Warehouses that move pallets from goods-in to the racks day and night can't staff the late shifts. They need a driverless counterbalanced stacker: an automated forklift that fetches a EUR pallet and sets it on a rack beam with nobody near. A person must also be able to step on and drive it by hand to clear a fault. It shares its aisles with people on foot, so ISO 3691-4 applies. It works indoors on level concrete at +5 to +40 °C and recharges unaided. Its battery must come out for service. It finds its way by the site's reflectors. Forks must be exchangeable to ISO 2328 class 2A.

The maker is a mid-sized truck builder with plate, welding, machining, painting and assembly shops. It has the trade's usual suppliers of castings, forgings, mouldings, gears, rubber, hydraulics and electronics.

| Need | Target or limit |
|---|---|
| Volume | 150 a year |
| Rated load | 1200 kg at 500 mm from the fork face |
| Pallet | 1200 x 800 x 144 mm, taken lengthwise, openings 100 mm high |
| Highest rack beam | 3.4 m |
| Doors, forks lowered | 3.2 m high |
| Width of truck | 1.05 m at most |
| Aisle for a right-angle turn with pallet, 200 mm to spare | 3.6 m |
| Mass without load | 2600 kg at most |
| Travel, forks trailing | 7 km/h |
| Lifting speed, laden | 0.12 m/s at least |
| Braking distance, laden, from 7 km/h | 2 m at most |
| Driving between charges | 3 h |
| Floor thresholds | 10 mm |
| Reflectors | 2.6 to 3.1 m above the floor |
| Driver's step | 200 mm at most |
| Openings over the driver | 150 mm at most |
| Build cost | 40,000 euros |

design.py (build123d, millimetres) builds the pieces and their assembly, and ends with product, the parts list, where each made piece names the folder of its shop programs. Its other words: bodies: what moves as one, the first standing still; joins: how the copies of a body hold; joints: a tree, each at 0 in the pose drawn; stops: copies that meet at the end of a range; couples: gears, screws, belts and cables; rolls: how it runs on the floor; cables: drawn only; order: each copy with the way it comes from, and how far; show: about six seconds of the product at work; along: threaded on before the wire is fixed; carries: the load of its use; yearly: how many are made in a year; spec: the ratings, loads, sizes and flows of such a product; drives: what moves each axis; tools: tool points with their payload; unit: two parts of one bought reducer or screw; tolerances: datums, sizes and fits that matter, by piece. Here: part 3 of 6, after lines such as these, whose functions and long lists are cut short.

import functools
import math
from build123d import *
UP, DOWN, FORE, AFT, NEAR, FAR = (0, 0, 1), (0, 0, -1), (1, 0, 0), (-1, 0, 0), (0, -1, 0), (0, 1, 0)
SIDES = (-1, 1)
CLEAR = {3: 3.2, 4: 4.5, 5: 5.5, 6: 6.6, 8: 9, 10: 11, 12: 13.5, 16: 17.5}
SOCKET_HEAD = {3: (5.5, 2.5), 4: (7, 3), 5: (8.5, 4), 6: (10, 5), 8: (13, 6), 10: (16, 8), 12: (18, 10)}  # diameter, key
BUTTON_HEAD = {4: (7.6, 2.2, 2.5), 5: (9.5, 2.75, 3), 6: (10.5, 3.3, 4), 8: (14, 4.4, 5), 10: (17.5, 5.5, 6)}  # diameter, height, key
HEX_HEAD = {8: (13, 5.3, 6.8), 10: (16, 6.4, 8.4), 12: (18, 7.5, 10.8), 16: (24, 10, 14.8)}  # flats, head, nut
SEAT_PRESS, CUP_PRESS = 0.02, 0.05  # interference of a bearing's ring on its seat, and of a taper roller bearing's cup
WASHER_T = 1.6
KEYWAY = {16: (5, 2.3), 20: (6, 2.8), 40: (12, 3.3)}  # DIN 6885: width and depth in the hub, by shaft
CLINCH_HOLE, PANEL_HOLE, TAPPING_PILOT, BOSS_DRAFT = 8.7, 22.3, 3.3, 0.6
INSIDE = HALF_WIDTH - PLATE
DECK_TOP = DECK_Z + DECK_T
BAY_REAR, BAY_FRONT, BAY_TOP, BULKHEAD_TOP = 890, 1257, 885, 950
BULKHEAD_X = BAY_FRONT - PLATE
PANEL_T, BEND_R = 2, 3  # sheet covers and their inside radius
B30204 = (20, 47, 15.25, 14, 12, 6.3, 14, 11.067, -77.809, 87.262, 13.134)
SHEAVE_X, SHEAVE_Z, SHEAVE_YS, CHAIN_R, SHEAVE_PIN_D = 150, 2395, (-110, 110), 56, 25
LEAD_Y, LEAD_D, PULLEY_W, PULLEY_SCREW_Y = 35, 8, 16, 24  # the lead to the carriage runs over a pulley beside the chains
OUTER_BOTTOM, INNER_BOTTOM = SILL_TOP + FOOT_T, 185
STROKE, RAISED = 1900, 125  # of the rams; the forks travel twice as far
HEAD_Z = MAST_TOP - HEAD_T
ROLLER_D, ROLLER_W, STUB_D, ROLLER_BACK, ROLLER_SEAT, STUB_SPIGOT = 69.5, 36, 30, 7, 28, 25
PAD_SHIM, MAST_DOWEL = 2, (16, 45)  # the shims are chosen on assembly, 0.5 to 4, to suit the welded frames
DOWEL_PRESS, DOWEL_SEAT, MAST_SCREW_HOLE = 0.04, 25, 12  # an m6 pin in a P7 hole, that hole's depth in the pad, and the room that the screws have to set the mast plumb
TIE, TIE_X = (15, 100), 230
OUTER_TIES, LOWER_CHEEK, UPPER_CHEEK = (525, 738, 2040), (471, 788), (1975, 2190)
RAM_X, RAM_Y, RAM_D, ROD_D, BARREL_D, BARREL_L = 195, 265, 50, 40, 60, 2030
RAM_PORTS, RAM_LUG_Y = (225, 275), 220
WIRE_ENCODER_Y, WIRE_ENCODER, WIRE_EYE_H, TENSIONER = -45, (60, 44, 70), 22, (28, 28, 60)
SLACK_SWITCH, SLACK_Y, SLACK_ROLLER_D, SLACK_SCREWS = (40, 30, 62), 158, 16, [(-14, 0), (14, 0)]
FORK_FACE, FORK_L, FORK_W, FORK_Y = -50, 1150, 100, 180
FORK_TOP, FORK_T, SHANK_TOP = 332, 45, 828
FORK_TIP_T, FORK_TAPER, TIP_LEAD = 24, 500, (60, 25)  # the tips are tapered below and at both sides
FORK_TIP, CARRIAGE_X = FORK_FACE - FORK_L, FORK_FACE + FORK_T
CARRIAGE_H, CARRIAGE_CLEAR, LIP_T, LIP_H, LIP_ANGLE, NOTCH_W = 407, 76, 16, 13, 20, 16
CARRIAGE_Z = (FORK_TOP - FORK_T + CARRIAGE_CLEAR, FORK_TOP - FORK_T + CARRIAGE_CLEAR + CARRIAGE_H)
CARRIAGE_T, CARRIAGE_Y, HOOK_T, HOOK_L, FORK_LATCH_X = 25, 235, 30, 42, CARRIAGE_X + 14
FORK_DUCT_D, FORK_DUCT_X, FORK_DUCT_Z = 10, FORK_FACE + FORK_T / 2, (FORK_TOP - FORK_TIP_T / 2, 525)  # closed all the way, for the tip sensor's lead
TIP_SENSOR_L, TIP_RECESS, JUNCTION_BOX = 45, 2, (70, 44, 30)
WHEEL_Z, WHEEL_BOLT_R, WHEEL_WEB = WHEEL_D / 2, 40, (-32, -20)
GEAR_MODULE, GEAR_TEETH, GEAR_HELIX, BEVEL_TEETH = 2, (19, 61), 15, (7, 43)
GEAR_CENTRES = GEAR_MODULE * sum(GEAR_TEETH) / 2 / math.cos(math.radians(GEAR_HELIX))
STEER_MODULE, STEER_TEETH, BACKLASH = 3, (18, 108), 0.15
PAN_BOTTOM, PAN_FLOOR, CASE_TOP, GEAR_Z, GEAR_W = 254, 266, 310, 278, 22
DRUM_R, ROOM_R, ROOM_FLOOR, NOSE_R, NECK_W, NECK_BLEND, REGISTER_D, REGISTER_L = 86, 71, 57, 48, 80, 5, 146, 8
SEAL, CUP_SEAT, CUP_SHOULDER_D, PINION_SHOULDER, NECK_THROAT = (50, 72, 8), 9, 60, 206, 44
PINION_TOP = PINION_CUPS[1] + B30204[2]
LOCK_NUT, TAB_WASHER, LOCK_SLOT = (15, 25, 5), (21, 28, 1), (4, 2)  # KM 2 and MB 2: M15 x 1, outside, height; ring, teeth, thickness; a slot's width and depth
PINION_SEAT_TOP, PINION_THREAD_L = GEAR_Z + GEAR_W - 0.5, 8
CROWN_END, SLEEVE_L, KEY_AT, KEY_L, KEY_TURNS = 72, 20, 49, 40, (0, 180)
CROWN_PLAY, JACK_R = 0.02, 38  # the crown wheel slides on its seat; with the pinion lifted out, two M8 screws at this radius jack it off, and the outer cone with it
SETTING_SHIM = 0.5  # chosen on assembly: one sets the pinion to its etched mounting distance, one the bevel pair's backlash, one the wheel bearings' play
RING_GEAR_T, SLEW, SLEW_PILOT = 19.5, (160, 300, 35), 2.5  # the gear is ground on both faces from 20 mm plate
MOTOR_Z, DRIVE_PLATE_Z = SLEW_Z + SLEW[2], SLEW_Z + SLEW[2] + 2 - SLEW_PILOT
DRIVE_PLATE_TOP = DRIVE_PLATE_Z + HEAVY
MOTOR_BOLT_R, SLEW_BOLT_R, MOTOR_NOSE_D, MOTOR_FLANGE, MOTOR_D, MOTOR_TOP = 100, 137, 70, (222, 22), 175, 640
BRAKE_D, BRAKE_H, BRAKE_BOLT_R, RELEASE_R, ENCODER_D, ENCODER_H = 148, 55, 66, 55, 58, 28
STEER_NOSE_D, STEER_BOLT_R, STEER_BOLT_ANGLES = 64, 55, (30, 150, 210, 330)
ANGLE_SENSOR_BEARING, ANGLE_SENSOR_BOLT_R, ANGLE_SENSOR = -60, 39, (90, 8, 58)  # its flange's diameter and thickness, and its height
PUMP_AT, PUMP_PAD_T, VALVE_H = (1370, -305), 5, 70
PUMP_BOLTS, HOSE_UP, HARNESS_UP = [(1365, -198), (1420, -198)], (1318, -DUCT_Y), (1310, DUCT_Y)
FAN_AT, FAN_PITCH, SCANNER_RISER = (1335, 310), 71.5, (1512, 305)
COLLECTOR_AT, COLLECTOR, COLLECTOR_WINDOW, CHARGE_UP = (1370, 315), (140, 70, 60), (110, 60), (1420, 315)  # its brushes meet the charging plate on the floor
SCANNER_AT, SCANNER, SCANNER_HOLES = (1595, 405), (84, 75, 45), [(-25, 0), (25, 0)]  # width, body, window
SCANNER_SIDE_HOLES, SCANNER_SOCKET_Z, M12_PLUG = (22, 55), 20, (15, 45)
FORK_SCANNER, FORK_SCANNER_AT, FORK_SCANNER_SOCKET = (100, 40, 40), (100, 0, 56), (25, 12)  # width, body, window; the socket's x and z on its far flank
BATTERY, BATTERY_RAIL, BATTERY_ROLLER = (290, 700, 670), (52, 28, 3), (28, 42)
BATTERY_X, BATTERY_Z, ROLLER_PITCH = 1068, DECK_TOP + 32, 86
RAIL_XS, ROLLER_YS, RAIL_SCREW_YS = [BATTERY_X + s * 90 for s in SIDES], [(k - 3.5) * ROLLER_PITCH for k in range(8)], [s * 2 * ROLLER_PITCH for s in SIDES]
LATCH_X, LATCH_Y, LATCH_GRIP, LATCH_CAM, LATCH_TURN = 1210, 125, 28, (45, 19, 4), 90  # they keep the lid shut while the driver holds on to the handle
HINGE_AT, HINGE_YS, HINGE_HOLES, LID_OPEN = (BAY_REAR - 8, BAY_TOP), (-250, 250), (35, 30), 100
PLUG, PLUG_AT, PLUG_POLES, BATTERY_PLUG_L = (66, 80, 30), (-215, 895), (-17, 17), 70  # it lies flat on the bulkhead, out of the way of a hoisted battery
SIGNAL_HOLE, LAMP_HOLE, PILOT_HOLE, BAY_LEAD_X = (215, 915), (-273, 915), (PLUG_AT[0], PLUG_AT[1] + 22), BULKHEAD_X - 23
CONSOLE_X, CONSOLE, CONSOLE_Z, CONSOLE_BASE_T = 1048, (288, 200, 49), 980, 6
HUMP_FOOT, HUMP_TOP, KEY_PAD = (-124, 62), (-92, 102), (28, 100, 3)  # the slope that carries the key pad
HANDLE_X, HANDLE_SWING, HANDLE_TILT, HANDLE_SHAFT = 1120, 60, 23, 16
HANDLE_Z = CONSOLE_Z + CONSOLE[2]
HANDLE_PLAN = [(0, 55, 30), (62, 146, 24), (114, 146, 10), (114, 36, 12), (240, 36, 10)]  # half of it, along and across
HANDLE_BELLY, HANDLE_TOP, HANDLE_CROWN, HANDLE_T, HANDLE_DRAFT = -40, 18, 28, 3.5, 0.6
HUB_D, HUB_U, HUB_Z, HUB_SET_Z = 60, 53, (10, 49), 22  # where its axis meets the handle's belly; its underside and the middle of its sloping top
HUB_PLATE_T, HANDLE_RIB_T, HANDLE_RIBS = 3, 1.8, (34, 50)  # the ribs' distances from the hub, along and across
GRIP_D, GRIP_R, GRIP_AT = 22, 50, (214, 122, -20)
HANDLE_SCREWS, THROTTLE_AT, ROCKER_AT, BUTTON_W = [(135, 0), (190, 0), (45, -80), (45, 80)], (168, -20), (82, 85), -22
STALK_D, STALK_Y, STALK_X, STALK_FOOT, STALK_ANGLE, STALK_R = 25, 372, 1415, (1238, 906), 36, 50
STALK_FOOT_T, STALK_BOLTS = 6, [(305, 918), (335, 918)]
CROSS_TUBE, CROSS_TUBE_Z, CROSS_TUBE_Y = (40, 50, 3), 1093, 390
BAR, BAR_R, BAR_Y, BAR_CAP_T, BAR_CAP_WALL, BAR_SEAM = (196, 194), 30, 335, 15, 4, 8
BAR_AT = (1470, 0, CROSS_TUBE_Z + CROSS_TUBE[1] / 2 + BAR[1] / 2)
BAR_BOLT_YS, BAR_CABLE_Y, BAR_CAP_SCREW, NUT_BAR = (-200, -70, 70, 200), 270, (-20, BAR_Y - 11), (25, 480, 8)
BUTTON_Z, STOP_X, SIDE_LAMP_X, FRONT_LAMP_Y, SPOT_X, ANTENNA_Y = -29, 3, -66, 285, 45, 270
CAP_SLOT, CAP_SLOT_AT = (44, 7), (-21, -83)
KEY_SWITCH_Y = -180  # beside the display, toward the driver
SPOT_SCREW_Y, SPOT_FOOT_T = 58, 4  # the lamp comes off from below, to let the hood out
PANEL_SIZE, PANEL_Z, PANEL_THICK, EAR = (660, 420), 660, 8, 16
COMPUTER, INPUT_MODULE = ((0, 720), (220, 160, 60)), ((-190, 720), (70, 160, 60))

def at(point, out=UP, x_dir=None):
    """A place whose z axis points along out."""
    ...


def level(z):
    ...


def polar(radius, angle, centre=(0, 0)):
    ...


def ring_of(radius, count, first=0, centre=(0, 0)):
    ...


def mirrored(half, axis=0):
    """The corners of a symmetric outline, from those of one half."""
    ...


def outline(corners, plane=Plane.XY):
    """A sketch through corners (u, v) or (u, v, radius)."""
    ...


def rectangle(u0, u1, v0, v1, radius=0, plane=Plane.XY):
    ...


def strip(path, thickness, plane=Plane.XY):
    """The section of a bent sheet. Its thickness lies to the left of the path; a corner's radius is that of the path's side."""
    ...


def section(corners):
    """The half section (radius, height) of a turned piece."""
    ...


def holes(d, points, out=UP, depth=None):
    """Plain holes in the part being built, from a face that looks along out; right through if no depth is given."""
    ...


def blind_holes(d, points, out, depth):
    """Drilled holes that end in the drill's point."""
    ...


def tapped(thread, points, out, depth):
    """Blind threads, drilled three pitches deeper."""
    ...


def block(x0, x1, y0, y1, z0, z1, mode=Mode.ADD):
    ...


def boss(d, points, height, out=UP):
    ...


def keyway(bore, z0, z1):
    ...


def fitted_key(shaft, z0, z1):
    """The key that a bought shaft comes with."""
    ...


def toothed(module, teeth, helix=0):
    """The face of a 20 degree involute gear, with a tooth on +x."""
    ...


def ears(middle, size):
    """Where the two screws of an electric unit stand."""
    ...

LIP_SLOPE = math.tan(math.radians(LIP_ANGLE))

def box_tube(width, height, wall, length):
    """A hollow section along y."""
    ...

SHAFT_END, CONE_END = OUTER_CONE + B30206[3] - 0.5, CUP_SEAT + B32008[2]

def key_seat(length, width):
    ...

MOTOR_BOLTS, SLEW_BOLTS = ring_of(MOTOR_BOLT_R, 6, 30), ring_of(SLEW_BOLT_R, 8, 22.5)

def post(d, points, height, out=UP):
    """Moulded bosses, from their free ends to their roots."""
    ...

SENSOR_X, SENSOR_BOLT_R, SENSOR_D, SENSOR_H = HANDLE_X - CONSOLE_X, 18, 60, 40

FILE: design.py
# The handle's shells are drawn with x toward the driver and z square to their parting.
SHELLS = Location((0, 0, HUB_Z[1]), (0, HANDLE_TILT, 0)) * Location((HUB_U, 0, -HANDLE_BELLY), (0, 0, 180))
HUB_SCREWS = ring_of(19, 3, 0, (HUB_U, 0))


def make_handle_hub():
    with BuildPart() as hub:
        boss(HUB_D, [(0, 0, HUB_Z[0])], 60)
        split(bisect_by=Plane(SHELLS * level(HANDLE_BELLY)), keep=Keep.BOTTOM)
        holes(HANDLE_SHAFT, [(0, 0, HUB_Z[0])])
        tapped(5, [(SHELLS * Location((*p, HANDLE_BELLY))).position for p in HUB_SCREWS], SHELLS.z_axis.direction, 11)
        holes(8, [(HUB_D / 2, 0, HUB_SET_Z)], FORE, HUB_D / 2)
    return hub.part


def make_hub_plate():  # clamps the handle's belly on the hub
    with BuildPart() as plate:
        boss(HUB_D, [(HUB_U, 0)], HUB_PLATE_T)
        holes(CLEAR[5], HUB_SCREWS)
        holes(14, [(HUB_U, 0)])
    return plate.part


def handle_body(height, edge, inset=0):
    """A shell's outside, or its room, from the parting to that height."""
    way = math.copysign(1, height)
    with BuildPart() as body:
        with BuildSketch():
            add(outline(mirrored(HANDLE_PLAN, 1)[::-1]))
            if inset:
                offset(amount=-inset)
        extrude(amount=height - way * inset, taper=HANDLE_DRAFT)
        fillet(body.edges().group_by(Axis.Z)[-1 if way > 0 else 0], edge - inset)
    return body.part


def on_wall(size, w, inside=0):
    """Where the lower shell's drafted wall stands at that height."""
    return size + w * math.tan(math.radians(HANDLE_DRAFT)) - inside


def handle_moulding():
    with BuildPart() as shell:
        add(handle_body(HANDLE_BELLY, 8))
        add(handle_body(HANDLE_BELLY, 8, HANDLE_T), mode=Mode.SUBTRACT)
        (along, across_hub), half = HANDLE_RIBS, HANDLE_RIB_T / 2
        for s in SIDES:  # ribs box the hub in, and lead its load to the walls
            extrude(rectangle(2, HANDLE_PLAN[2][0] - 2, s * across_hub - half, s * across_hub + half), HANDLE_BELLY + 1, taper=-BOSS_DRAFT)
            extrude(rectangle(HUB_U + s * along - half, HUB_U + s * along + half, -across_hub, across_hub), HANDLE_BELLY + 1, taper=-BOSS_DRAFT)
        post(15, HANDLE_SCREWS, -HANDLE_BELLY - 1, DOWN)
        with Locations(*[at((*p, -HANDLE_T), DOWN) for p in HANDLE_SCREWS]):  # the screws lie deep in these
            Cone(4.75, 5.25, -HANDLE_BELLY, align=(Align.CENTER, Align.CENTER, Align.MIN), mode=Mode.SUBTRACT)
        holes(CLEAR[4], HANDLE_SCREWS)
        holes(CLEAR[5], HUB_SCREWS)
        holes(14, [(HUB_U, 0)])
    return shell.part


def make_handle():
    (wing, _, _), (tip, spine, _) = HANDLE_PLAN[-2:]
    with BuildPart() as shell:
        add(handle_moulding())
        holes(12, [(tip, 0, BUTTON_W)], FORE, 6)
        for s in SIDES:
            holes(10, [(THROTTLE_AT[0], s * spine, THROTTLE_AT[1])], (0, s, 0), 6)
            holes(CLEAR[6], [(GRIP_AT[0], s * spine, GRIP_AT[2])], (0, s, 0), 6)
            holes(CLEAR[6], [(wing, s * GRIP_AT[1], GRIP_AT[2])], FORE, 6)
    return shell.part


GRIP_ENDS = [(on_wall(HANDLE_PLAN[-2][0], GRIP_AT[2] + GRIP_D / 2), GRIP_AT[1]), (GRIP_AT[0], on_wall(HANDLE_PLAN[-1][1], GRIP_AT[2] + GRIP_D / 2))]


def make_grip():
    with BuildPart() as grip:
        with BuildLine() as line:
            FilletPolyline(GRIP_ENDS[0], GRIP_AT[:2], GRIP_ENDS[1], radius=GRIP_R)
        with BuildSketch(Plane(Vector(*GRIP_ENDS[0]), z_dir=FORE)):
            Circle(GRIP_D / 2)
        sweep(path=line.wire())
        tapped(6, GRIP_ENDS[:1], AFT, 15)
        tapped(6, GRIP_ENDS[1:], NEAR, 15)
    return grip.part


def handle_spine(inset=0):
    with BuildPart() as spine:
        extrude(rectangle(20 + inset, 222 - inset, inset - 24, 24 - inset, 20 - inset), HANDLE_CROWN - inset, taper=5)
        fillet(spine.edges().group_by(Axis.Z)[-1], 8 - inset)
    return spine.part


def make_handle_cap():
    with BuildPart() as cap:
        for inset, mode in ((0, Mode.ADD), (HANDLE_T, Mode.SUBTRACT)):
            add([handle_body(HANDLE_TOP, 9, inset), handle_spine(inset)], mode=mode)
        for p in HANDLE_SCREWS:
            height = HANDLE_TOP if p[1] else HANDLE_CROWN
            post(8.4, [p], height - 1)
            holes(TAPPING_PILOT, [p], DOWN, height - HANDLE_T)
        holes(16, [(ROCKER_AT[0], s * ROCKER_AT[1]) for s in SIDES])
    return cap.part


# ================================================================ control bar
STALK_WAY = Vector(1, 0).rotate(Axis.Z, STALK_ANGLE)
STALK_KNEE = STALK_FOOT[1] + (STALK_X - STALK_FOOT[0]) * math.tan(math.radians(STALK_ANGLE))
STALK_TOP = CROSS_TUBE_Z - CROSS_TUBE[1] / 2


def make_stalk():
    with BuildPart() as tube:
        with BuildLine() as line:
            FilletPolyline(STALK_FOOT, (STALK_X, STALK_KNEE), (STALK_X, STALK_TOP), radius=STALK_R)
        with BuildSketch(Plane(Vector(*STALK_FOOT), z_dir=STALK_WAY)):
            Circle(STALK_D / 2)
            Circle(STALK_D / 2 - 2.5, mode=Mode.SUBTRACT)
        sweep(path=line.wire())
    return tube.part


def make_stalk_foot():
    middle = STALK_FOOT[1] + (BULKHEAD_X - STALK_FOOT_T / 2 - STALK_FOOT[0]) * math.tan(math.radians(STALK_ANGLE))
    with BuildPart() as plate:
        extrude(rectangle(STALK_BOLTS[0][0] - 15, INSIDE + 6, BAY_TOP + 0.5, BULKHEAD_TOP - 5, 5), STALK_FOOT_T)
        with BuildSketch():
            with Locations((STALK_Y, middle)):
                SlotOverall(36, STALK_D, rotation=90)
        extrude(amount=STALK_FOOT_T, mode=Mode.SUBTRACT)
        holes(CLEAR[8], STALK_BOLTS)
    return plate.part


def make_cross_tube():
    width, height, wall = CROSS_TUBE
    with BuildPart() as tube:
        add(box_tube(width, height, wall, 2 * CROSS_TUBE_Y))
        holes(CLEAR[6], [(0, y, height / 2) for y in BAR_BOLT_YS], UP, wall)
        holes(14, [(0, y, -height / 2) for y in BAR_BOLT_YS], DOWN, wall)
        holes(19, [(0, s * STALK_Y, -height / 2) for s in SIDES], DOWN, wall)
        holes(20, [(0, s * BAR_CABLE_Y, height / 2) for s in SIDES], UP, wall)
    return tube.part


def make_nut_bar():  # clamps the control bar's sheet on the cross tube
    with BuildPart() as bar:
        Box(*NUT_BAR, align=(Align.CENTER, Align.CENTER, Align.MIN))
        holes(6, [(0, y) for y in BAR_BOLT_YS])
    return bar.part


def make_control_bar():
    x, z, over_tube = BAR[0] / 2, BAR[1] / 2, STALK_X - BAR_AT[0]
    path = [(BAR_SEAM + 0.25, -z), (x, -z, BAR_R), (x, z, BAR_R), (-x, z, BAR_R), (-x, -z, BAR_R), (BAR_SEAM - 0.25, -z)]
    with BuildPart() as shell:
        extrude(strip(path, PANEL_T, Plane.XZ), BAR_Y, both=True)
        holes(CLEAR[6], [(over_tube, y, -z) for y in BAR_BOLT_YS], DOWN, PANEL_T)
        holes(20, [(over_tube, s * BAR_CABLE_Y, -z) for s in SIDES], DOWN, PANEL_T)
        holes(PANEL_HOLE, [(SPOT_X, 0, -z)], DOWN, PANEL_T)
        holes(CLINCH_HOLE, [(SPOT_X, s * SPOT_SCREW_Y, -z) for s in SIDES], DOWN, PANEL_T)
        holes(PANEL_HOLE, [(0, s * ANTENNA_Y, z) for s in SIDES], UP, PANEL_T)
        holes(PANEL_HOLE, [(-x, y, 0) for y in (0, KEY_SWITCH_Y)], AFT, PANEL_T)
        holes(PANEL_HOLE, [(x, s * FRONT_LAMP_Y, BUTTON_Z) for s in (-1, 0, 1)], FORE, PANEL_T)
        holes(CLEAR[4], [(BAR_CAP_SCREW[0], s * BAR_CAP_SCREW[1]) for s in SIDES])
    return shell.part


def bar_cap_slot():
    """The core that leaves the slot in a cap's face."""
    with BuildPart() as core:
        with BuildSketch(Plane.XZ.offset(-BAR_CAP_T)):
            with Locations(CAP_SLOT_AT):
                SlotOverall(*CAP_SLOT)
        extrude(amount=BAR_CAP_WALL, taper=2)
    return core.part


def bar_cap_moulding():
    """Its shoulder lies on y = 0."""
    x, z, fit, lip = BAR[0] / 2, BAR[1] / 2, PANEL_T + 0.1, 22
    rounded = lambda inset, y: rectangle(inset - x, x - inset, inset - z, z - inset, BAR_R - inset, Plane.XZ.offset(-y))
    with BuildPart() as cap:
        extrude(rounded(0, 0), -BAR_CAP_T, taper=2)
        fillet(cap.edges().group_by(Axis.Y)[-1], 9)
        extrude(rounded(fit, 0), lip, taper=BOSS_DRAFT)
        with BuildPart(mode=Mode.SUBTRACT) as room:
            extrude(rounded(fit + 3.2, -lip), -(lip + BAR_CAP_T - BAR_CAP_WALL), taper=BOSS_DRAFT)
            fillet(room.edges().group_by(Axis.Y)[-1], 4)
        holes(PANEL_HOLE, [(u, 0, BUTTON_Z) for u in (STOP_X, SIDE_LAMP_X)], FAR)
        add(bar_cap_slot(), mode=Mode.SUBTRACT)
    return cap.part


def make_far_bar_cap():
    with BuildPart() as cap:
        add(bar_cap_moulding())
        holes(5, [(BAR_CAP_SCREW[0], BAR_CAP_SCREW[1] - BAR_Y)])  # for heat-set inserts M4
    return cap.part


def make_near_bar_cap():
    with BuildPart() as cap:
        add(mirror(make_far_bar_cap(), Plane.XZ, mode=Mode.PRIVATE))
    return cap.part


# ================================================================ standard parts
def turned(corners):
    with BuildPart() as part:
        revolve(section(corners), Axis.Z)
    return part.part


def ring(bore, outside, z0, z1):
    return turned([(bore / 2, z0), (outside / 2, z0), (outside / 2, z1), (bore / 2, z1)])


def hexagon(flats, z):
    with BuildSketch(Plane.XY.offset(z)) as sketch:
        RegularPolygon(flats / 2, 6, major_radius=False)
    return sketch.sketch


def shank(d, length):
    return [(0, -length), (d / 2 - 0.6, -length), (d / 2, 0.6 - length), (d / 2, 0)]


def socket_screw(d, length):  # ISO 4762
    head, key = SOCKET_HEAD[d]
    with BuildPart() as screw:
        revolve(section(shank(d, length) + [(head / 2, 0), (head / 2, 0.9 * d), (head / 2 - 0.09 * d, d), (0, d)]), Axis.Z)
        extrude(hexagon(key, d), -0.55 * d, mode=Mode.SUBTRACT)
    return screw.part


def button_screw(d, length):  # ISO 7380
    head, height, key = BUTTON_HEAD[d]
    with BuildPart() as screw:
        revolve(section(shank(d, length) + [(head / 2, 0), (head / 2, 0.15 * height), (0.45 * head, 0.4 * height), (0.7 * key, height), (0, height)]), Axis.Z)
        extrude(hexagon(key, height), -0.6 * height, mode=Mode.SUBTRACT)
    return screw.part


def hex_bolt(d, length):  # ISO 4017
    flats, height, _ = HEX_HEAD[d]
    with BuildPart() as bolt:
        revolve(section(shank(d, length) + [(0, 0)]), Axis.Z)
        extrude(hexagon(flats, 0), height)
    return bolt.part


def hex_nut(d):  # ISO 4032
    flats, _, height = HEX_HEAD[d]
    with BuildPart() as nut:
        extrude(hexagon(flats, 0), height)
        holes(d, [(0, 0)])
    return nut.part


def washer_screw(length, washer):
    """An M6 button head screw with a captive washer, for plastics."""
    with BuildPart() as screw:
        boss(washer, [(0, 0)], WASHER_T)
        with Locations((0, 0, WASHER_T)):
            add(button_screw(6, length))
    return screw.part


def tapping_screw(length):
    with BuildPart() as screw:
        revolve(section([(0, -length), (0.4, -length), (2.1, 3.4 - length), (2.1, 0), (4, 0), (4, 2), (2.6, 3.5), (0, 3.5)]), Axis.Z)
        block(-2, 2, -0.4, 0.4, 2, 3.5, Mode.SUBTRACT)
        block(-0.4, 0.4, -2, 2, 2, 3.5, Mode.SUBTRACT)
    return screw.part


def set_screw(d, length):  # ISO 4026
    with BuildPart() as screw:
        revolve(section(shank(d, length) + [(0, 0)]), Axis.Z)
        extrude(hexagon(d / 2, 0), -0.39 * length, mode=Mode.SUBTRACT)
    return screw.part


def dowel(d, length):  # ISO 2338, or ISO 8740 without its grooves
    return turned([(0, 0), (d / 2 - 0.8, 0), (d / 2, 0.8), (d / 2, length - 0.8), (d / 2 - 0.8, length), (0, length)])


def circlip(groove, thickness):  # DIN 471
    with BuildPart() as clip:
        boss(groove + 6, [(-0.6, 0)], thickness)
        boss(7, [(groove / 2 + 2, s * 4.5) for s in SIDES], thickness)
        holes(groove, [(0, 0)])
        holes(2, [(groove / 2 + 2.4, s * 4.5) for s in SIDES])
        block(0, groove, -1.2, 1.2, 0, thickness, Mode.SUBTRACT)
    return clip.part


def bearing_inner(size):
    bore, outside, width = size
    return ring(bore, bore + 0.32 * (outside - bore), 0, width)


def bearing_outer(size):
    """The outer ring, with the balls and seals."""
    bore, outside, width = size
    inner, race = (bore + 0.32 * (outside - bore)) / 2 + 0.05, (outside - 0.25 * (outside - bore)) / 2
    return turned([(inner, 0.5), (race, 0.5), (race, 0), (outside / 2, 0), (outside / 2, width), (race, width), (race, width - 0.5), (inner, width - 0.5)])


def taper_cone(size):
    """The inner ring with its rollers and cage; its back lies at the top."""
    bore, outside, width, own, _, roller, count, lean, apex, reach, race = size
    half, long = math.radians(race - lean), 0.68 * own
    low, high = width - 0.87 * own, width - 0.19 * own
    r_low, r_high = ((z - apex) * math.tan(math.radians(lean) - half) + 0.05 for z in (low, high))
    cage, flare = (bore + outside) / 4 + 0.2 * roller, 0.41 * own * math.tan(math.radians(lean))
    with BuildPart() as cone:
        with Locations((0, 0, (low + high) / 2)):
            Cone(cage - flare, cage + flare, 0.82 * own)
            Cone(cage - flare - 0.12 * roller, cage + flare - 0.12 * roller, 0.82 * own, mode=Mode.SUBTRACT)
        with Locations(*[Rot(0, 0, 360 * k / count) * Pos(0, 0, apex) * Rot(0, lean, 0) * Pos(0, 0, reach) for k in range(count)]):
            Cone((reach - long / 2) * math.tan(half), (reach + long / 2) * math.tan(half), long)
        revolve(section([(bore / 2, width - own), (r_low + 0.12 * roller, width - own), (r_low + 0.12 * roller, low), (r_low, low), (r_high, high), (r_high + 0.35 * roller, high),
                         (r_high + 0.35 * roller, width), (bore / 2, width, 1)]), Axis.Z)
    return cone.part


def taper_cup(size):
    outside, own, apex, slope = size[1], size[4], size[8], math.tan(math.radians(size[10]))
    return turned([(0.04 - apex * slope, 0), (outside / 2, 0, 1), (outside / 2, own), (0.04 + (own - apex) * slope, own)])


def make_shaft_seal():
    r, big, w = SEAL[0] / 2, SEAL[1] / 2, SEAL[2]
    return turned([(r, 0.3), (r + 2, 0), (big, 0), (big, w), (big - 3, w), (big - 3, 2.3), (r + 2.6, 2.3), (r + 2.6, w - 0.5), (r + 1.8, w - 0.5), (r, 5.8), (r + 1.6, 2.3), (r, 0.8)])


def make_o_ring():
    with BuildPart() as o_ring:
        Torus(71.8, 1.5)
    return o_ring.part


def make_wheel_key():
    with BuildPart() as key:
        extrude(key_seat(KEY_L, KEYWAY[40][0]), 8)
    return key.part


def make_roller_inner():
    return ring(STUB_D, 44, ROLLER_BACK, ROLLER_BACK + ROLLER_SEAT)


def make_roller_outer():
    r, low = ROLLER_D / 2, ROLLER_BACK - 1
    return turned([(22.05, low), (r, low, 1.5), (r, low + ROLLER_W, 1.5), (22.05, low + ROLLER_W)])


def make_mast_dowel():  # ISO 8735
    d, length = MAST_DOWEL
    with BuildPart() as pin:
        add(dowel(d + DOWEL_PRESS, length))
        blind_holes(8, [(0, 0, length)], UP, 18)
    return pin.part


def make_wire_eye():
    with BuildPart() as eye:
        boss(6, [(0, 0)], 12, DOWN)
        boss(13, [(0, 0)], 3)
        with Locations(at((0, 0, WIRE_EYE_H - 10.5), FORE)):
            Torus(8, 2.5)
    return eye.part


def make_breather():
    with BuildPart() as plug:
        revolve(section(shank(8, 8) + [(5.5, 0), (5.5, 9), (6.5, 9), (6.5, 15, 2), (0, 15)]), Axis.Z)
        extrude(hexagon(12, 0), 5)
        holes(3, [(0, 0, -8)], DOWN, 17)
        holes(2, [(0, 0, 7.5)], FORE)
    return plug.part


def standoff(thread, flats, height, stud=6):
    with BuildPart() as pillar:
        extrude(hexagon(flats, 0), height)
        boss(thread, [(0, 0)], stud, DOWN)
        holes(thread, [(0, 0, height)], UP, 2 * thread + 1)
    return pillar.part


def cable_bush(hole, wall):
    """A rubber bush that guards cables from a hole's edge; its flange lies on z = 0."""
    r = hole / 2
    return turned([(r - 1.5, 1.5), (r + 2.5, 1.5), (r + 2.5, 0), (r + 0.35, 0), (r + 0.35, -wall - 1), (r - 0.5, -wall - 2), (r - 1.5, -wall - 2)])


def make_clinch_nut():
    return turned([(3, -0.9), (CLINCH_HOLE / 2, -0.9), (CLINCH_HOLE / 2, 0), (5.5, 0), (5.5, 4), (3, 4)])


def make_tube_plug():
    width, height, wall = CROSS_TUBE
    tight = wall - 0.03
    with BuildPart() as plug:
        extrude(rectangle(-width / 2, width / 2, -height / 2, height / 2, 2 * wall), 4)
        extrude(rectangle(tight - width / 2, width / 2 - tight, tight - height / 2, height / 2 - tight, wall), -7)
    return plug.part


def hinge_half(way):
    """A leaf of the lid's hinge, about the pin; the fixed one (-1) has the pin and the stop, the moving one the friction clutch."""
    with BuildPart() as half:
        block(4, 8, -50, 50, way * 8.5, way * 42)
        for y0, y1 in ((-29.8, 29.8),) if way > 0 else ((-50, -30), (30, 50)):
            boss(15, [(0, y0, 0)], y1 - y0, FAR)
            block(0, 8, y0, y1, 0, way * 9)
            if way < 0:
                with Locations(Location((0, 0, 0), (0, -LID_OPEN, 0))):
                    block(-5, 4, y0, y1, 0, 20)
        if way > 0:
            holes(9.1, [(0, 0, 0)], FAR)
        else:
            boss(9, [(0, -50, 0)], 100, FAR)
        holes(CLEAR[6], [(8, s * HINGE_HOLES[0], way * HINGE_HOLES[1]) for s in SIDES], FORE, 4)
    return half.part


def make_latch_housing():
    """A quarter-turn latch for a 22.3 panel hole; the pocket in its end stops the insert's peg."""
    low = 0.1 - LATCH_GRIP
    with BuildPart() as housing:
        add(turned([(7.05, low), (11, low), (11, 0), (14, 0), (14, 4, 2), (8.6, 4), (8.6, 1), (7.05, 1)]))
        revolve(section([(0, low), (9.5, low), (9.5, low + 4), (0, low + 4)]), Axis.Z, LATCH_TURN, mode=Mode.SUBTRACT)
        for turn in (0, LATCH_TURN):
            with Locations(Location((0, 0, 0), (0, 0, turn))):
                block(0, 9.5, -1.5, 1.5, low, low + 4, Mode.SUBTRACT)
    return housing.part


def make_latch_insert():
    end = 0.2 - LATCH_GRIP - LATCH_CAM[2]
    with BuildPart() as insert:
        add(turned([(0, -LATCH_GRIP), (7, -LATCH_GRIP), (7, 1), (8.5, 1), (8.5, 4), (0, 4)]))
        block(0, 9, -1.5, 1.5, -LATCH_GRIP, 3.9 - LATCH_GRIP)
        block(-4, 4, -4, 4, end, -LATCH_GRIP)
        block(-9, 9, -1, 1, 1.5, 4, Mode.SUBTRACT)  # a slot for a coin
        holes(6, [(0, 0, end)], DOWN, 12)
    return insert.part


def make_latch_cam():
    reach, width, thickness = LATCH_CAM
    with BuildPart() as cam:
        extrude(rectangle(-width / 2, reach, -width / 2, width / 2, 5, Plane.XY.offset(-LATCH_GRIP)), -thickness)
        block(-4.05, 4.05, -4.05, 4.05, -LATCH_GRIP - thickness, -LATCH_GRIP, Mode.SUBTRACT)
    return cam.part


# ================================================================ bought units of the drive and the lift
def make_slew_inner():
    with BuildPart() as inner:
        add(turned([(SLEW[0] / 2, 0), (116, 0), (116, 12), (121, 18), (116, 24), (116, SLEW[2]), (SLEW[0] / 2, SLEW[2])]))
        holes(CLEAR[10], MOTOR_BOLTS)
    return inner.part


def make_slew_outer():
    with BuildPart() as outer:
        add(turned([(116.1, 2), (SLEW[1] / 2 - 0.03, 2), (SLEW[1] / 2 - 0.03, SLEW[2] + 2), (116.1, SLEW[2] + 2), (116.1, 24), (121.1, 18), (116.1, 12)]))
        holes(10, SLEW_BOLTS)
        blind_holes(8, [(SLEW_BOLT_R, 0, SLEW[2] + 2)], UP, 12)
    return outer.part


TERMINAL_X, TERMINAL_Z, TERMINAL_PITCH = 104, 575, 26


def make_traction_stator():
    r, flange, nose = MOTOR_D / 2, MOTOR_Z + MOTOR_FLANGE[1], MOTOR_NOSE_D / 2 - 0.02
    with BuildPart() as motor:
        revolve(section([(12.55, CASE_TOP + 2), (nose, CASE_TOP + 2), (nose, MOTOR_Z - 5), (SLEW[0] / 2 - 0.02, MOTOR_Z - 5), (SLEW[0] / 2 - 0.02, MOTOR_Z), (MOTOR_FLANGE[0] / 2, MOTOR_Z), (MOTOR_FLANGE[0] / 2, flange),
                         (r, flange), (r, 430), (r - 3, 430), (r - 3, 585), (r, 585), (r, MOTOR_TOP, 6), (12.55, MOTOR_TOP), (12.55, 610), (48, 610), (48, 400), (12.55, 400)]), Axis.Z)
        block(r - 10, TERMINAL_X + 10, -38, 38, TERMINAL_Z - 50, TERMINAL_Z - 12)
        boss(16, [(TERMINAL_X, k * TERMINAL_PITCH, TERMINAL_Z - 12) for k in (-1, 0, 1)], 12)
        holes(CLEAR[10], [(*p, flange) for p in MOTOR_BOLTS], UP, MOTOR_FLANGE[1])
        holes(6, [(*p, MOTOR_TOP) for p in ring_of(BRAKE_BOLT_R, 3, 60)], UP, 14)
    return motor.part


def make_traction_rotor():
    low, seat = GEAR_Z - 0.5, GEAR_Z + GEAR_W + 1
    with BuildPart() as rotor:
        revolve(section([(0, low), (8, low), (8, seat), (12.5, seat), (12.5, 400.1), (47.5, 400.1), (47.5, 609.9), (12.5, 609.9), (12.5, MOTOR_TOP + 30), (6, MOTOR_TOP + 30),
                         (6, MOTOR_TOP + BRAKE_H + 20), (0, MOTOR_TOP + BRAKE_H + 20)]), Axis.Z)
        fitted_key(16, low + 2, seat - 2)
        block(0, 15.4, -4, 4, MOTOR_TOP + 2, MOTOR_TOP + 24)
        block(5, 6, -6, 6, MOTOR_TOP + BRAKE_H, MOTOR_TOP + BRAKE_H + 20, Mode.SUBTRACT)  # the flat that turns the encoder
        holes(6, [(0, 0, low)], DOWN, 16)
    return rotor.part


def make_brake_body():
    with BuildPart() as body:
        revolve(section([(21.5, 10), (BRAKE_D / 2 - 0.5, 10), (BRAKE_D / 2 - 0.5, 18), (BRAKE_D / 2, 18.3), (BRAKE_D / 2, BRAKE_H, 2), (21.5, BRAKE_H)]), Axis.Z)
        boss(11, ring_of(BRAKE_BOLT_R, 3, 60), 10)
        holes(6.4, ring_of(BRAKE_BOLT_R, 3, 60))
        holes(CLEAR[6], ring_of(RELEASE_R, 2, 90))  # two M6 screws through these draw the armature back, to tow a dead truck
        holes(4, [(*p, BRAKE_H) for p in ring_of(36, 2, 90)], UP, 10)
    return body.part


def make_brake_disc():
    with BuildPart() as disc:
        add(turned([(12.5, 0), (59.5, 0), (59.5, 10), (21, 10), (21, 25), (12.5, 25)]))
        block(0, 15.8, -4, 4, 0, 25, Mode.SUBTRACT)
    return disc.part


def make_encoder_body():
    with BuildPart() as body:
        add(turned([(10.05, 0), (42, 0), (42, 3), (ENCODER_D / 2, 3), (ENCODER_D / 2, ENCODER_H, 3), (0, ENCODER_H), (0, 22), (10.05, 22)]))
        holes(CLEAR[4], ring_of(36, 2, 90))
    return body.part


def make_encoder_hub():
    with BuildPart() as hub:
        add(ring(12, 20, 0, 20))
        block(5, 7, -4, 4, 0, 20)
    return hub.part


def make_bevel_pinion():
    heel, toe, back, shoulder, top = WHEEL_Z + 69, WHEEL_Z + 47, PINION_SHOULDER - SETTING_SHIM, PINION_TOP - 0.5, PINION_SEAT_TOP
    slope, seat, thread, (width, depth) = BEVEL_TEETH[0] / BEVEL_TEETH[1], (B30204[0] + SEAT_PRESS) / 2, LOCK_NUT[0] / 2, LOCK_SLOT
    with BuildPart() as pinion:  # drawn to its pitch cone
        revolve(section([(0, toe), (47 * slope, toe), (69 * slope, heel), (69 * slope, heel + 1), (13, heel + 1), (13, back), (seat, back), (seat, shoulder), (8, shoulder), (8, top), (thread, top),
                         (thread, top + PINION_THREAD_L), (0, top + PINION_THREAD_L)]), Axis.Z)
        fitted_key(16, PINION_TOP + 2, top - 2)
        block(thread - depth, thread, -width / 2 - 0.1, width / 2 + 0.1, top, top + PINION_THREAD_L, Mode.SUBTRACT)  # for the washer's tab
    return pinion.part


def make_lock_nut():  # DIN 981
    (thread, outside, height), (width, depth) = LOCK_NUT, LOCK_SLOT
    with BuildPart() as nut:
        revolve(section([(thread / 2, 0), (TAB_WASHER[0] / 2, 0), (outside / 2, 1), (outside / 2, height), (thread / 2, height)]), Axis.Z)
        with PolarLocations(outside / 2, 4):
            Box(2 * depth, width, 2 * height, mode=Mode.SUBTRACT)
    return nut.part


def make_tab_washer():
    (rim, outside, thickness), (width, _), bore = TAB_WASHER, LOCK_SLOT, LOCK_NUT[0] + 0.1
    with BuildPart() as washer:
        with BuildSketch():
            Circle(rim / 2)
            with PolarLocations(rim / 2, 11):
                Rectangle(outside - rim, width)
            Circle(bore / 2, mode=Mode.SUBTRACT)
            with Locations((bore / 2, 0)):
                Rectangle(3, width)
        extrude(amount=thickness)
    return washer.part


JACK_THREADS = [(*p, CROWN_END) for p in ring_of(JACK_R, 2, 90)]


def make_crown_wheel():
    cone = lambda r: GEAR_CENTRES - r * BEVEL_TEETH[0] / BEVEL_TEETH[1] - 0.3
    start = CONE_END + SETTING_SHIM
    with BuildPart() as crown:  # drawn to its pitch cone
        revolve(section([(20, start), (27, start), (27, ROOM_FLOOR + 3), (69, ROOM_FLOOR + 3), (69, cone(69)), (47, cone(47)), (45, CROWN_END), (20, CROWN_END)]), Axis.Z)
        for turn in KEY_TURNS:
            with Locations(Location((0, 0, 0), (0, 0, turn))):
                keyway(40, start, CROWN_END)
        holes(8, JACK_THREADS)
    return crown.part


STEER_PINION_TOP = CASE_TOP + RING_GEAR_T + 1 - DRIVE_PLATE_TOP  # below the gear motor's flange


def make_steering_motor():
    nose = STEER_NOSE_D / 2 - 0.02
    with BuildPart() as motor:
        revolve(section([(12.55, STEER_PINION_TOP + 2), (nose, STEER_PINION_TOP + 2), (nose, 0), (65, 0), (65, 12), (45, 12), (45, 95), (46, 95), (46, 115), (44, 115), (44, 255), (41, 255), (41, 280),
                         (32, 280), (32, 305, 3), (0, 305), (0, 20), (12.55, 20)]), Axis.Z)
        holes(CLEAR[8], [polar(STEER_BOLT_R, angle) for angle in STEER_BOLT_ANGLES])
    return motor.part


def make_steering_shaft():
    low = STEER_PINION_TOP - RING_GEAR_T + 0.5
    with BuildPart() as shaft:
        revolve(section([(0, low), (10, low), (10, STEER_PINION_TOP), (12.5, STEER_PINION_TOP), (12.5, 19.9), (0, 19.9)]), Axis.Z)
        fitted_key(20, low + 2, STEER_PINION_TOP - 2)
        holes(6, [(0, 0, low)], DOWN, 16)
    return shaft.part


def make_angle_sensor():
    (flange, thickness, height), nose = ANGLE_SENSOR, STEER_NOSE_D / 2 - 0.02
    with BuildPart() as body:
        revolve(section([(6.05, -30), (nose, -30), (nose, 0), (flange / 2, 0), (flange / 2, thickness), (ENCODER_D / 2, thickness), (ENCODER_D / 2, height, 3), (0, height), (0, 0), (6.05, 0)]), Axis.Z)
        boss(14, [(0, 0, height)], SOCKET_H)
        holes(CLEAR[5], ring_of(ANGLE_SENSOR_BOLT_R, 3, ANGLE_SENSOR_BEARING))
    return body.part


def make_measuring_pinion():
    """With the encoder's shaft; the flange lies on z = 0."""
    low = CASE_TOP + 3 - DRIVE_PLATE_TOP
    with BuildPart() as pinion:
        extrude(toothed(STEER_MODULE, STEER_TEETH[0]).moved(level(low)), 14)
        boss(12, [(0, 0, low)], -low - 0.1)
    return pinion.part

def fork_duct(inward):
    """From the tip sensor along the blade and up the shank, to leave at its inner flank."""
    low, high = FORK_DUCT_Z
    return [(FORK_TIP + TIP_RECESS + TIP_SENSOR_L, 0, low), (FORK_DUCT_X, 0, low), (FORK_DUCT_X, 0, high), (FORK_DUCT_X, inward * (FORK_W / 2 + 5), high)]


def fork(inward):
    """A forged fork arm with an upset heel and welded hooks."""
    (low, high), (run, step) = CARRIAGE_Z, TIP_LEAD
    bottom, lip, back, flare = FORK_TOP - FORK_T, CARRIAGE_X + LIP_T, CARRIAGE_X + HOOK_L, LIP_H * LIP_SLOPE
    with BuildPart() as arm:
        extrude(outline([(FORK_TIP, FORK_TOP, 3), (FORK_TIP, FORK_TOP - FORK_TIP_T, 3), (FORK_TIP + FORK_TAPER, bottom), (CARRIAGE_X, bottom, 40), (CARRIAGE_X, low - HOOK_T), (back, low - HOOK_T, 8),
                         (back, low + LIP_H, 3), (lip + flare + 0.5, low + LIP_H), (lip, low - 1), (CARRIAGE_X, low - 1), (CARRIAGE_X, high), (lip, high), (lip + flare, high - LIP_H), (back, high - LIP_H, 3),
                         (back, high + HOOK_T, 8), (CARRIAGE_X, high + HOOK_T), (CARRIAGE_X, SHANK_TOP, 6), (FORK_FACE, SHANK_TOP, 6), (FORK_FACE, FORK_TOP, 25)], Plane.XZ), FORK_W / 2, both=True)
        extrude(outline(mirrored([(FORK_TIP, step - FORK_W / 2, 10), (FORK_TIP + run, -FORK_W / 2), (back, -FORK_W / 2)], 1)), SHANK_TOP, mode=Mode.INTERSECT)
        with BuildLine() as duct:
            FilletPolyline((FORK_TIP, 0, FORK_DUCT_Z[0]), *fork_duct(inward)[1:], radius=30)
        with BuildSketch(Plane((FORK_TIP, 0, FORK_DUCT_Z[0]), z_dir=FORE)):
            Circle(FORK_DUCT_D / 2)
        sweep(path=duct.wire(), mode=Mode.SUBTRACT)
        holes(12, [(FORK_TIP, 0, FORK_DUCT_Z[0])], AFT, TIP_RECESS + TIP_SENSOR_L - 10)
        holes(20, [(FORK_LATCH_X, 0, high + HOOK_T)], UP, HOOK_T)
        holes(NOTCH_W, [(FORK_LATCH_X, 0, high)], UP, LIP_H)
    return arm.part


def make_fork_latch():
    """Its spring holds the pin down in the carriage's notch."""
    pin, top = NOTCH_W / 2 - 0.25, SHANK_TOP - CARRIAGE_Z[1] - HOOK_T
    with BuildPart() as latch:
        revolve(section([(0, 1 - HOOK_T - LIP_H), (pin - 1, 1 - HOOK_T - LIP_H), (pin, 2 - HOOK_T - LIP_H), (pin, 4 - HOOK_T), (10, 4 - HOOK_T), (10, 0), (7, 0), (7, top - 10), (12, top - 10), (12, top, 4), (0, top)]), Axis.Z)
        extrude(hexagon(22, 0), 8)
    return latch.part


def make_pulley_bracket():
    """It hangs from z = 0; its flange stands close over the pulley and keeps the lead in the groove."""
    axis, half = SHEAVE_Z - HEAD_Z, PULLEY_W / 2 + 0.1
    with BuildPart() as bracket:
        block(-25, 25, -PULLEY_SCREW_Y - 11, PULLEY_SCREW_Y + 11, -6, 0)
        for s in SIDES:
            block(-25, 25, s * half, s * (half + 4), axis - 15, 0)
        boss(12, [(0, -half, axis)], 2 * half, FAR)
        holes(CLEAR[8], [(0, s * PULLEY_SCREW_Y) for s in SIDES])
    return bracket.part


def make_lead_pulley():
    r, rim, half, groove = CHAIN_R - LEAD_D / 2 - 0.2, CHAIN_R + 8, PULLEY_W / 2, LEAD_D / 2 + 1
    return turned([(6.05, -half), (rim, -half), (rim, -groove - 1), (r, -groove, 3), (r, groove, 3), (rim, groove + 1), (rim, half), (6.05, half)])


ROLLER_AXIS = BATTERY_Z - DECK_TOP - BATTERY_ROLLER[0] / 2


def make_battery_rail():
    """A channel with the pins of its rollers."""
    width, height, wall = BATTERY_RAIL
    with BuildPart() as rail:
        block(-width / 2, width / 2, -BATTERY[1] / 2, BATTERY[1] / 2, 0, height)
        block(wall - width / 2, width / 2 - wall, -BATTERY[1] / 2, BATTERY[1] / 2, wall, height, Mode.SUBTRACT)
        boss(10, [(-width / 2, y, ROLLER_AXIS) for y in ROLLER_YS], width, FORE)
        holes(CLEAR[8], [(0, y) for y in RAIL_SCREW_YS])
    return rail.part


def barrel_sensor(d, length):
    """Its sensing face lies on z = 0."""
    return turned([(0, 0), (d / 2, 0), (d / 2, length - 10), (4.5, length - 10), (4.5, length), (0, length)])


def sensor_nut(d, flats):
    with BuildPart() as nut:
        extrude(hexagon(flats, 0), 4)
        holes(d, [(0, 0)])
    return nut.part


PISTON_H, RAM_BASE = 60, 20


def ram_barrel(inward):
    """Its ports and its lug face the middle of the truck."""
    r, gland, lug, reach = BARREL_D / 2, RAM_BASE + PISTON_H + STROKE, OUTER_TIES[2] - OUTER_BOTTOM, RAM_Y - RAM_LUG_Y
    with BuildPart() as barrel:
        revolve(section([(0, -12), (10, -12), (10, 0), (r, 0), (r, BARREL_L - 14), (r - 3, BARREL_L - 14), (r - 3, BARREL_L), (ROD_D / 2 + 0.05, BARREL_L), (ROD_D / 2 + 0.05, gland),
                         (RAM_D / 2, gland), (RAM_D / 2, RAM_BASE), (0, RAM_BASE)]), Axis.Z)
        boss(24, [(0, inward * (r - 4), z - OUTER_BOTTOM) for z in RAM_PORTS], 12, (0, inward, 0))  # G3/8
        block(-5, TIE_X - RAM_X, inward * (r - 4), inward * (reach + 14), lug - 15, lug + 15)
        holes(10, [(TIE_X - RAM_X, inward * reach, lug)], FORE, 20)
    return barrel.part


def make_ram_rod():
    """Its top lies on z = 0."""
    low = OUTER_BOTTOM + RAM_BASE + RAISED - HEAD_Z
    with BuildPart() as rod:
        revolve(section([(0, low), (RAM_D / 2 - 0.05, low), (RAM_D / 2 - 0.05, low + PISTON_H), (ROD_D / 2, low + PISTON_H), (ROD_D / 2, 0), (0, 0)]), Axis.Z)
        holes(12, [(0, 0)], UP, 26)
    return rod.part


ANCHOR_TOP = 62


def make_chain_anchor():
    """The bar that it goes through lies under z = 0."""
    with BuildPart() as anchor:
        boss(16, [(0, 0, 30)], 74, DOWN)
        block(-9, 9, -14, 14, 30, ANCHOR_TOP)
        for y in (-6, 6):
            block(-9, 9, y - 2.2, y + 2.2, 42, ANCHOR_TOP, Mode.SUBTRACT)
        boss(6, [(0, -16, 53)], 32, FAR)
    return anchor.part


VALVE_Z = DRIVE_PLATE_TOP + PUMP_PAD_T
PUMP_TOP, TANK_NECK = VALVE_Z + VALVE_H + 235, (PUMP_AT[0], -317, VALVE_Z)
GAUGE_PORT = (1440, -275, VALVE_Z + VALVE_H / 2)  # M14 x 1.5, between the check valve and the rams


def make_power_pack():
    """The valve block, with the pump's motor standing on it."""
    low = VALVE_Z + VALVE_H
    with BuildPart() as pack:
        extrude(rectangle(1300, 1440, -370, -182, 6, Plane.XY.offset(VALVE_Z)), VALVE_H)
        boss(36, [(1440, -225, VALVE_Z + VALVE_H / 2)], 50, FORE)  # lowering valve
        extrude(hexagon(22, low).moved(Location((1322, -205))), 22)  # relief valve
        with Locations(PUMP_AT):
            add(turned([(0, low), (62, low), (62, low + 25), (60, low + 25), (60, PUMP_TOP - 45), (62, PUMP_TOP - 45), (62, PUMP_TOP, 10), (0, PUMP_TOP)]))
        boss(16, [(PUMP_AT[0], PUMP_AT[1] + s * 20, PUMP_TOP) for s in SIDES], 14)
        holes(CLEAR[8], [(*p, VALVE_Z) for p in PUMP_BOLTS])
        holes(60, [TANK_NECK], DOWN, 14)
        holes(14, [GAUGE_PORT], FORE, 14)
    return pack.part


def make_pressure_sensor():
    with BuildPart() as sensor:
        revolve(section(shank(14, 12) + [(10, 0), (10, 38), (6, 38), (6, 50), (0, 50)]), Axis.Z)
        extrude(hexagon(22, 0), 8)
    return sensor.part


def make_oil_tank():
    with BuildPart() as tank:
        block(1262, 1474, -376, -256, 60, 362)
        fillet(tank.edges(), 15)
        boss(90, [TANK_NECK], VALVE_Z - 362, DOWN)
        boss(60, [TANK_NECK], 12)
        boss(30, [(1455, -317, 355)], 45)  # filler and breather
    return tank.part


BATTERY_POLES, BATTERY_PILOT, BATTERY_COVER = [(-48, -290), (-48, 290)], (80, 60), BATTERY[2] - 25


def make_battery():
    """Its sealed cells give off no gas, so the bay needs no vents; they lie with their management and ballast under a closed cover."""
    length, width, height = BATTERY
    with BuildPart() as battery:
        extrude(rectangle(-length / 2, length / 2, -width / 2, width / 2, 6), height)
        extrude(rectangle(4 - length / 2, length / 2 - 4, 4 - width / 2, width / 2 - 4, 3, Plane.XY.offset(height)), -45, mode=Mode.SUBTRACT)
        extrude(rectangle(12 - length / 2, length / 2 - 12, 35 - width / 2, width / 2 - 35, 10, Plane.XY.offset(height - 45)), BATTERY_COVER - height + 45)
        boss(20, on_level(BATTERY_COVER, BATTERY_POLES + [BATTERY_PILOT]), 15)
        for s in SIDES:  # lifting eyes
            holes(24, [(0, s * width / 2, height - 22)], (0, s, 0), 4)
    return battery.part


# ================================================================ bought electric units
SOCKET_H = 10
SOCKETS = {"drive": [(k * TERMINAL_PITCH, -15) for k in (-1, 0, 1)] + [(-80, 40), (-80, 10), (-80, -20), (-56, -20), (-30, -48)] + [(75, v) for v in range(48, -49, -24)]
           + [(u, v) for v in (48, -48) for u in (50, 25)] + [(-25, 48)], "contactor": [(12, 58), (0, -58), (12, -22), (-12, -22)], "steering fuse": [(-20, 0), (20, 0)], "fuse": [(-30, 0), (-10, 0), (30, 0), (10, 0)],
           "steering": [(-30, 35), (-30, 0), (0, -30), (0, 35), (-30, -35)], "converter": [(u, 15) for u in (-50, -28, 22, 46)], "relay": [(-36, -12), (36, -12), (0, 12), (-36, 12), (36, 12)],
           "safety": [(u, v) for v in (42, 14, -14) for u in (-48, -16, 16, 48)] + [(0, 28), (-32, 28), (32, 0), (-32, 0)] + [(u, -42) for u in (-48, -16, 16)], "wire": [(0, 0)],
           "junction": [(-24, 0), (0, 0), (24, 0)], "collector": [(CHARGE_UP[0] - COLLECTOR_AT[0], s * 10) for s in SIDES]}


def unit(size, sockets):
    """A housing on a base with two ears, and its keyed sockets."""
    width, height, depth = size
    with BuildPart() as housing:
        extrude(rectangle(-width / 2 - EAR, width / 2 + EAR, -height / 2, height / 2, 5), 4)
        extrude(rectangle(-width / 2, width / 2, -height / 2, height / 2, 5), depth)
        chamfer(housing.edges().group_by(Axis.Z)[-1], 2)
        if sockets:
            boss(18, [(*p, depth) for p in sockets], SOCKET_H)
        holes(CLEAR[5], ears((0, 0), size))
    return housing.part


def make_battery_socket():
    """The truck's half of the connector; x runs up the bulkhead, and the other half comes in from the far side."""
    width, length, depth = PLUG
    with BuildPart() as socket_half:
        extrude(rectangle(-width / 2 - EAR, width / 2 + EAR, -12, 12, 5), 4)
        extrude(rectangle(-width / 2, width / 2, -length / 2, length / 2, 3), depth)
        block(5 - width / 2, width / 2 - 5, length / 2 - 10, length / 2, 4, depth - 4, Mode.SUBTRACT)
        holes(24, [(0, u) for u in PLUG_POLES], DOWN, 6)  # the truck's leads leave here
        holes(14, [(PILOT_HOLE[1] - PLUG_AT[1], 0)], DOWN, 3)
        holes(CLEAR[5], ears((0, 0), PLUG))
    return socket_half.part


def make_battery_plug():
    """The battery's half, in the same frame; it is shorter toward the lid, for the latch."""
    width, length, depth = PLUG
    with BuildPart() as plug:
        block(5 - width / 2, width / 2 - 5, length / 2 - 10, length / 2, 4, depth - 4)
        extrude(rectangle(3 - width / 2, width / 2 - 5, length / 2, length / 2 + BATTERY_PLUG_L, 3, Plane.XY.offset(2)), depth - 2)
    return plug.part


def make_collector():
    with BuildPart() as collector:
        add(unit(COLLECTOR, SOCKETS["collector"]))
        for s in SIDES:  # two sprung brushes
            extrude(outline(mirrored([(50, 0), (50, -18), (38, -30)]), Plane.XZ.offset(-s * 15)), 10, both=True)
    return collector.part


def make_tensioner():
    """A spring in it draws the lead's grip down."""
    with BuildPart() as tensioner:
        add(unit(TENSIONER, SOCKETS["wire"]))
        holes(LEAD_D + 0.4, [(0, 0)])
    return tensioner.part


def make_slack_switch():
    """Its sprung roller leans on the chain, and swings over if the chain goes slack."""
    length, width, height = SLACK_SWITCH
    with BuildPart() as switch:
        extrude(rectangle(-length / 2, length / 2, -width / 2, width / 2, 4), height)
        block(length / 2, length / 2 + 4, -6, 6, height - 20, height + 28)
        boss(SLACK_ROLLER_D, [(length / 2 + 4, 0, height + 22)], 40, FORE)
        holes(5, SLACK_SCREWS, DOWN, 12)
    return switch.part


COMPUTER_SOCKETS, MODULE_SOCKETS, SOCKET_OUT = (LEAD_Y, 65, 90), (-15, 15), 35  # along their top and bottom faces, and so far out from the wall


def make_computer():
    width, height, depth = COMPUTER[1]
    with BuildPart() as computer:
        add(unit(COMPUTER[1], [(0, 0)]))
        boss(18, [(u, height / 2, SOCKET_OUT) for u in COMPUTER_SOCKETS], SOCKET_H, FAR)
        boss(24, [(width / 2, 30, SOCKET_OUT)], SOCKET_H, FORE)
    return computer.part


def make_input_module():
    with BuildPart() as module:
        add(unit(INPUT_MODULE[1], []))
        for s in SIDES:
            boss(18, [(u, s * INPUT_MODULE[1][1] / 2, SOCKET_OUT) for u in MODULE_SOCKETS], SOCKET_H, (0, s, 0))
    return module.part


def make_fan():
    with BuildPart() as fan:
        extrude(rectangle(-40, 40, -40, 40, 5), 25)
        holes(76, [(0, 0)])
        boss(34, [(0, 0)], 23)
        with PolarLocations(27, 4):
            Box(24, 4, 3, align=(Align.CENTER, Align.CENTER, Align.MIN))
        with Locations(*[Location((0, 0, 14), (0, 0, 360 * k / 7)) * Location((26, 0, 0), (40, 0, 0)) for k in range(7)]):
            Box(20, 16, 1.2)
        holes(CLEAR[4], [(u * FAN_PITCH / 2, v * FAN_PITCH / 2) for u in SIDES for v in SIDES])
    return fan.part


def make_scanner_body():
    """Its mounting face lies on z = 0."""
    width, height, _ = SCANNER
    with BuildPart() as body:
        extrude(rectangle(-width / 2, width / 2, -width / 2, width / 2, 22), height)
        holes(6, SCANNER_HOLES, DOWN, 10)
        for s in SIDES:
            holes(6, [(0, s * width / 2, z) for z in SCANNER_SIDE_HOLES], (0, s, 0), 10)
    return body.part


def make_scanner_window():
    _, low, height = SCANNER
    return turned([(0, low), (30, low), (39, low + height - 8), (39, low + height, 3), (0, low + height)])


FLOOR_SOCKET, FORK_SOCKET = at((-SCANNER[0] / 2, 0, SCANNER_SOCKET_Z), AFT), at((FORK_SCANNER_SOCKET[0], FORK_SCANNER[0] / 2, FORK_SCANNER_SOCKET[1]), FAR)


def make_floor_scanner_body():
    with BuildPart() as body:
        add(make_scanner_body())
        boss(12, [FLOOR_SOCKET.position], SOCKET_H, AFT)
    return body.part


def make_fork_scanner_body():
    width, height, _ = FORK_SCANNER
    with BuildPart() as body:
        extrude(rectangle(-width / 2, width / 2, -width / 2, width / 2, 12), height)
        boss(12, [FORK_SOCKET.position], SOCKET_H, FAR)
        holes(6, SCANNER_HOLES, DOWN, 12)
    return body.part


def make_fork_scanner_window():
    _, low, height = FORK_SCANNER
    return turned([(0, low), (34, low), (43, low + height - 8), (43, low + height, 3), (0, low + height)])


def make_scanner_plug():
    """M12 x 1, IEC 61076-2-101; its nut seats on z = 0."""
    d, length = M12_PLUG
    return turned([(6, 0), (d / 2, 0), (d / 2, length - 15), (4.5, length), (0, length), (0, SOCKET_H + 1), (6, SOCKET_H + 1)])


def make_navigation_body():
    with BuildPart() as body:
        revolve(section([(0, 0), (52, 0), (52, 26, 6), (38, 32), (0, 32)]), Axis.Z)
        holes(6, ring_of(34, 3, 60), DOWN, 10)
    return body.part


def make_steering_sensor():
    """Its stop faces meet the shaft's peg at each end of the swing."""
    with BuildPart() as body:
        add(turned([(0, 0), (SENSOR_D / 2, 0), (SENSOR_D / 2, SENSOR_H), (HANDLE_SHAFT / 2 + 0.05, SENSOR_H), (HANDLE_SHAFT / 2 + 0.05, 10), (0, 10)]))
        revolve(section([(0, 24), (22, 24), (22, 32), (0, 32)]).rotate(Axis.Z, -HANDLE_SWING), Axis.Z, 2 * HANDLE_SWING, mode=Mode.SUBTRACT)
        for s in SIDES:
            with Locations(Location((0, 0, 0), (0, 0, s * HANDLE_SWING))):
                block(0, 22, -3, 3, 24, 32, Mode.SUBTRACT)
        holes(4, ring_of(SENSOR_BOLT_R, 4, 45), DOWN, 10)
    return body.part


def make_sensor_shaft():
    top = HANDLE_Z + 43 - CONSOLE_Z - CONSOLE_BASE_T
    with BuildPart() as shaft:
        boss(HANDLE_SHAFT, [(0, 0, 10)], top - 10)
        block(0, 20, -3, 3, 24.1, 31.9)
        block(HANDLE_SHAFT / 2 - 2, 20, -10, 10, top - 42, top, Mode.SUBTRACT)
    return shaft.part


def snap_stem(hole, length):
    """The stem of a snap-in switch, with its barb behind the handle's wall."""
    r, barb = hole / 2 - 0.1, -HANDLE_T - 0.4
    return turned([(0, 0), (r, 0), (r, barb), (r + 0.5, barb), (r, barb - 3), (r, -length), (0, -length)])


def make_belly_button():
    with BuildPart() as button:
        block(-30, 30, -30, 30, 0, 24)
        fillet(button.edges().filter_by(Axis.Z) + button.edges().group_by(Axis.Z)[-1], 14)
        add(snap_stem(12, 12))
    return button.part


def make_throttle():
    with BuildPart() as wing:
        extrude(outline([(-26, -5, 4), (0, -15, 10), (26, -5, 4), (26, 5, 4), (0, 15, 10), (-26, 5, 4)]), 22)
        add(snap_stem(10, 12))
    return wing.part


def make_rocker():
    with BuildPart() as rocker:
        extrude(rectangle(-18, 18, -11, 11, 5), 6, taper=15)
        add(snap_stem(16, 14))
    return rocker.part


def panel_mounted(head, depth=30):
    """A round unit with an M22 x 1.5 stem for a 22.3 panel hole; head is its section in front of the panel."""
    return turned([(0, -depth), (11, -depth), (11, 0)] + head)


def make_key_switch():
    with BuildPart() as switch:
        add(panel_mounted([(14.75, 0), (14.75, 10), (9, 10), (9, 14), (0, 14)], 45))
        block(-4, 4, -1, 1, 2, 14, Mode.SUBTRACT)
    return switch.part


def make_key_pad():
    length, width, height = KEY_PAD
    with BuildPart() as pad:
        extrude(rectangle(-length / 2, length / 2, -width / 2, width / 2, 4), height - 1)
        with Locations((0, 0, height - 1)):
            with GridLocations(12, 15, 2, 6):
                Cylinder(4.5, 1, align=(Align.CENTER, Align.CENTER, Align.MIN))
    return pad.part


def make_display():
    with BuildPart() as display:
        extrude(rectangle(-65, 65, -100, 100, 8), 18)
        extrude(rectangle(-50, 50, -85, 85, 2, Plane.XY.offset(18)), -1, mode=Mode.SUBTRACT)
        boss(22, [(0, 0)], 25, DOWN)
    return display.part


SPOT_LENS = Location((32, 0, 0)) * at((0, 0, 98), (math.cos(math.radians(20)), 0, math.sin(math.radians(20))))
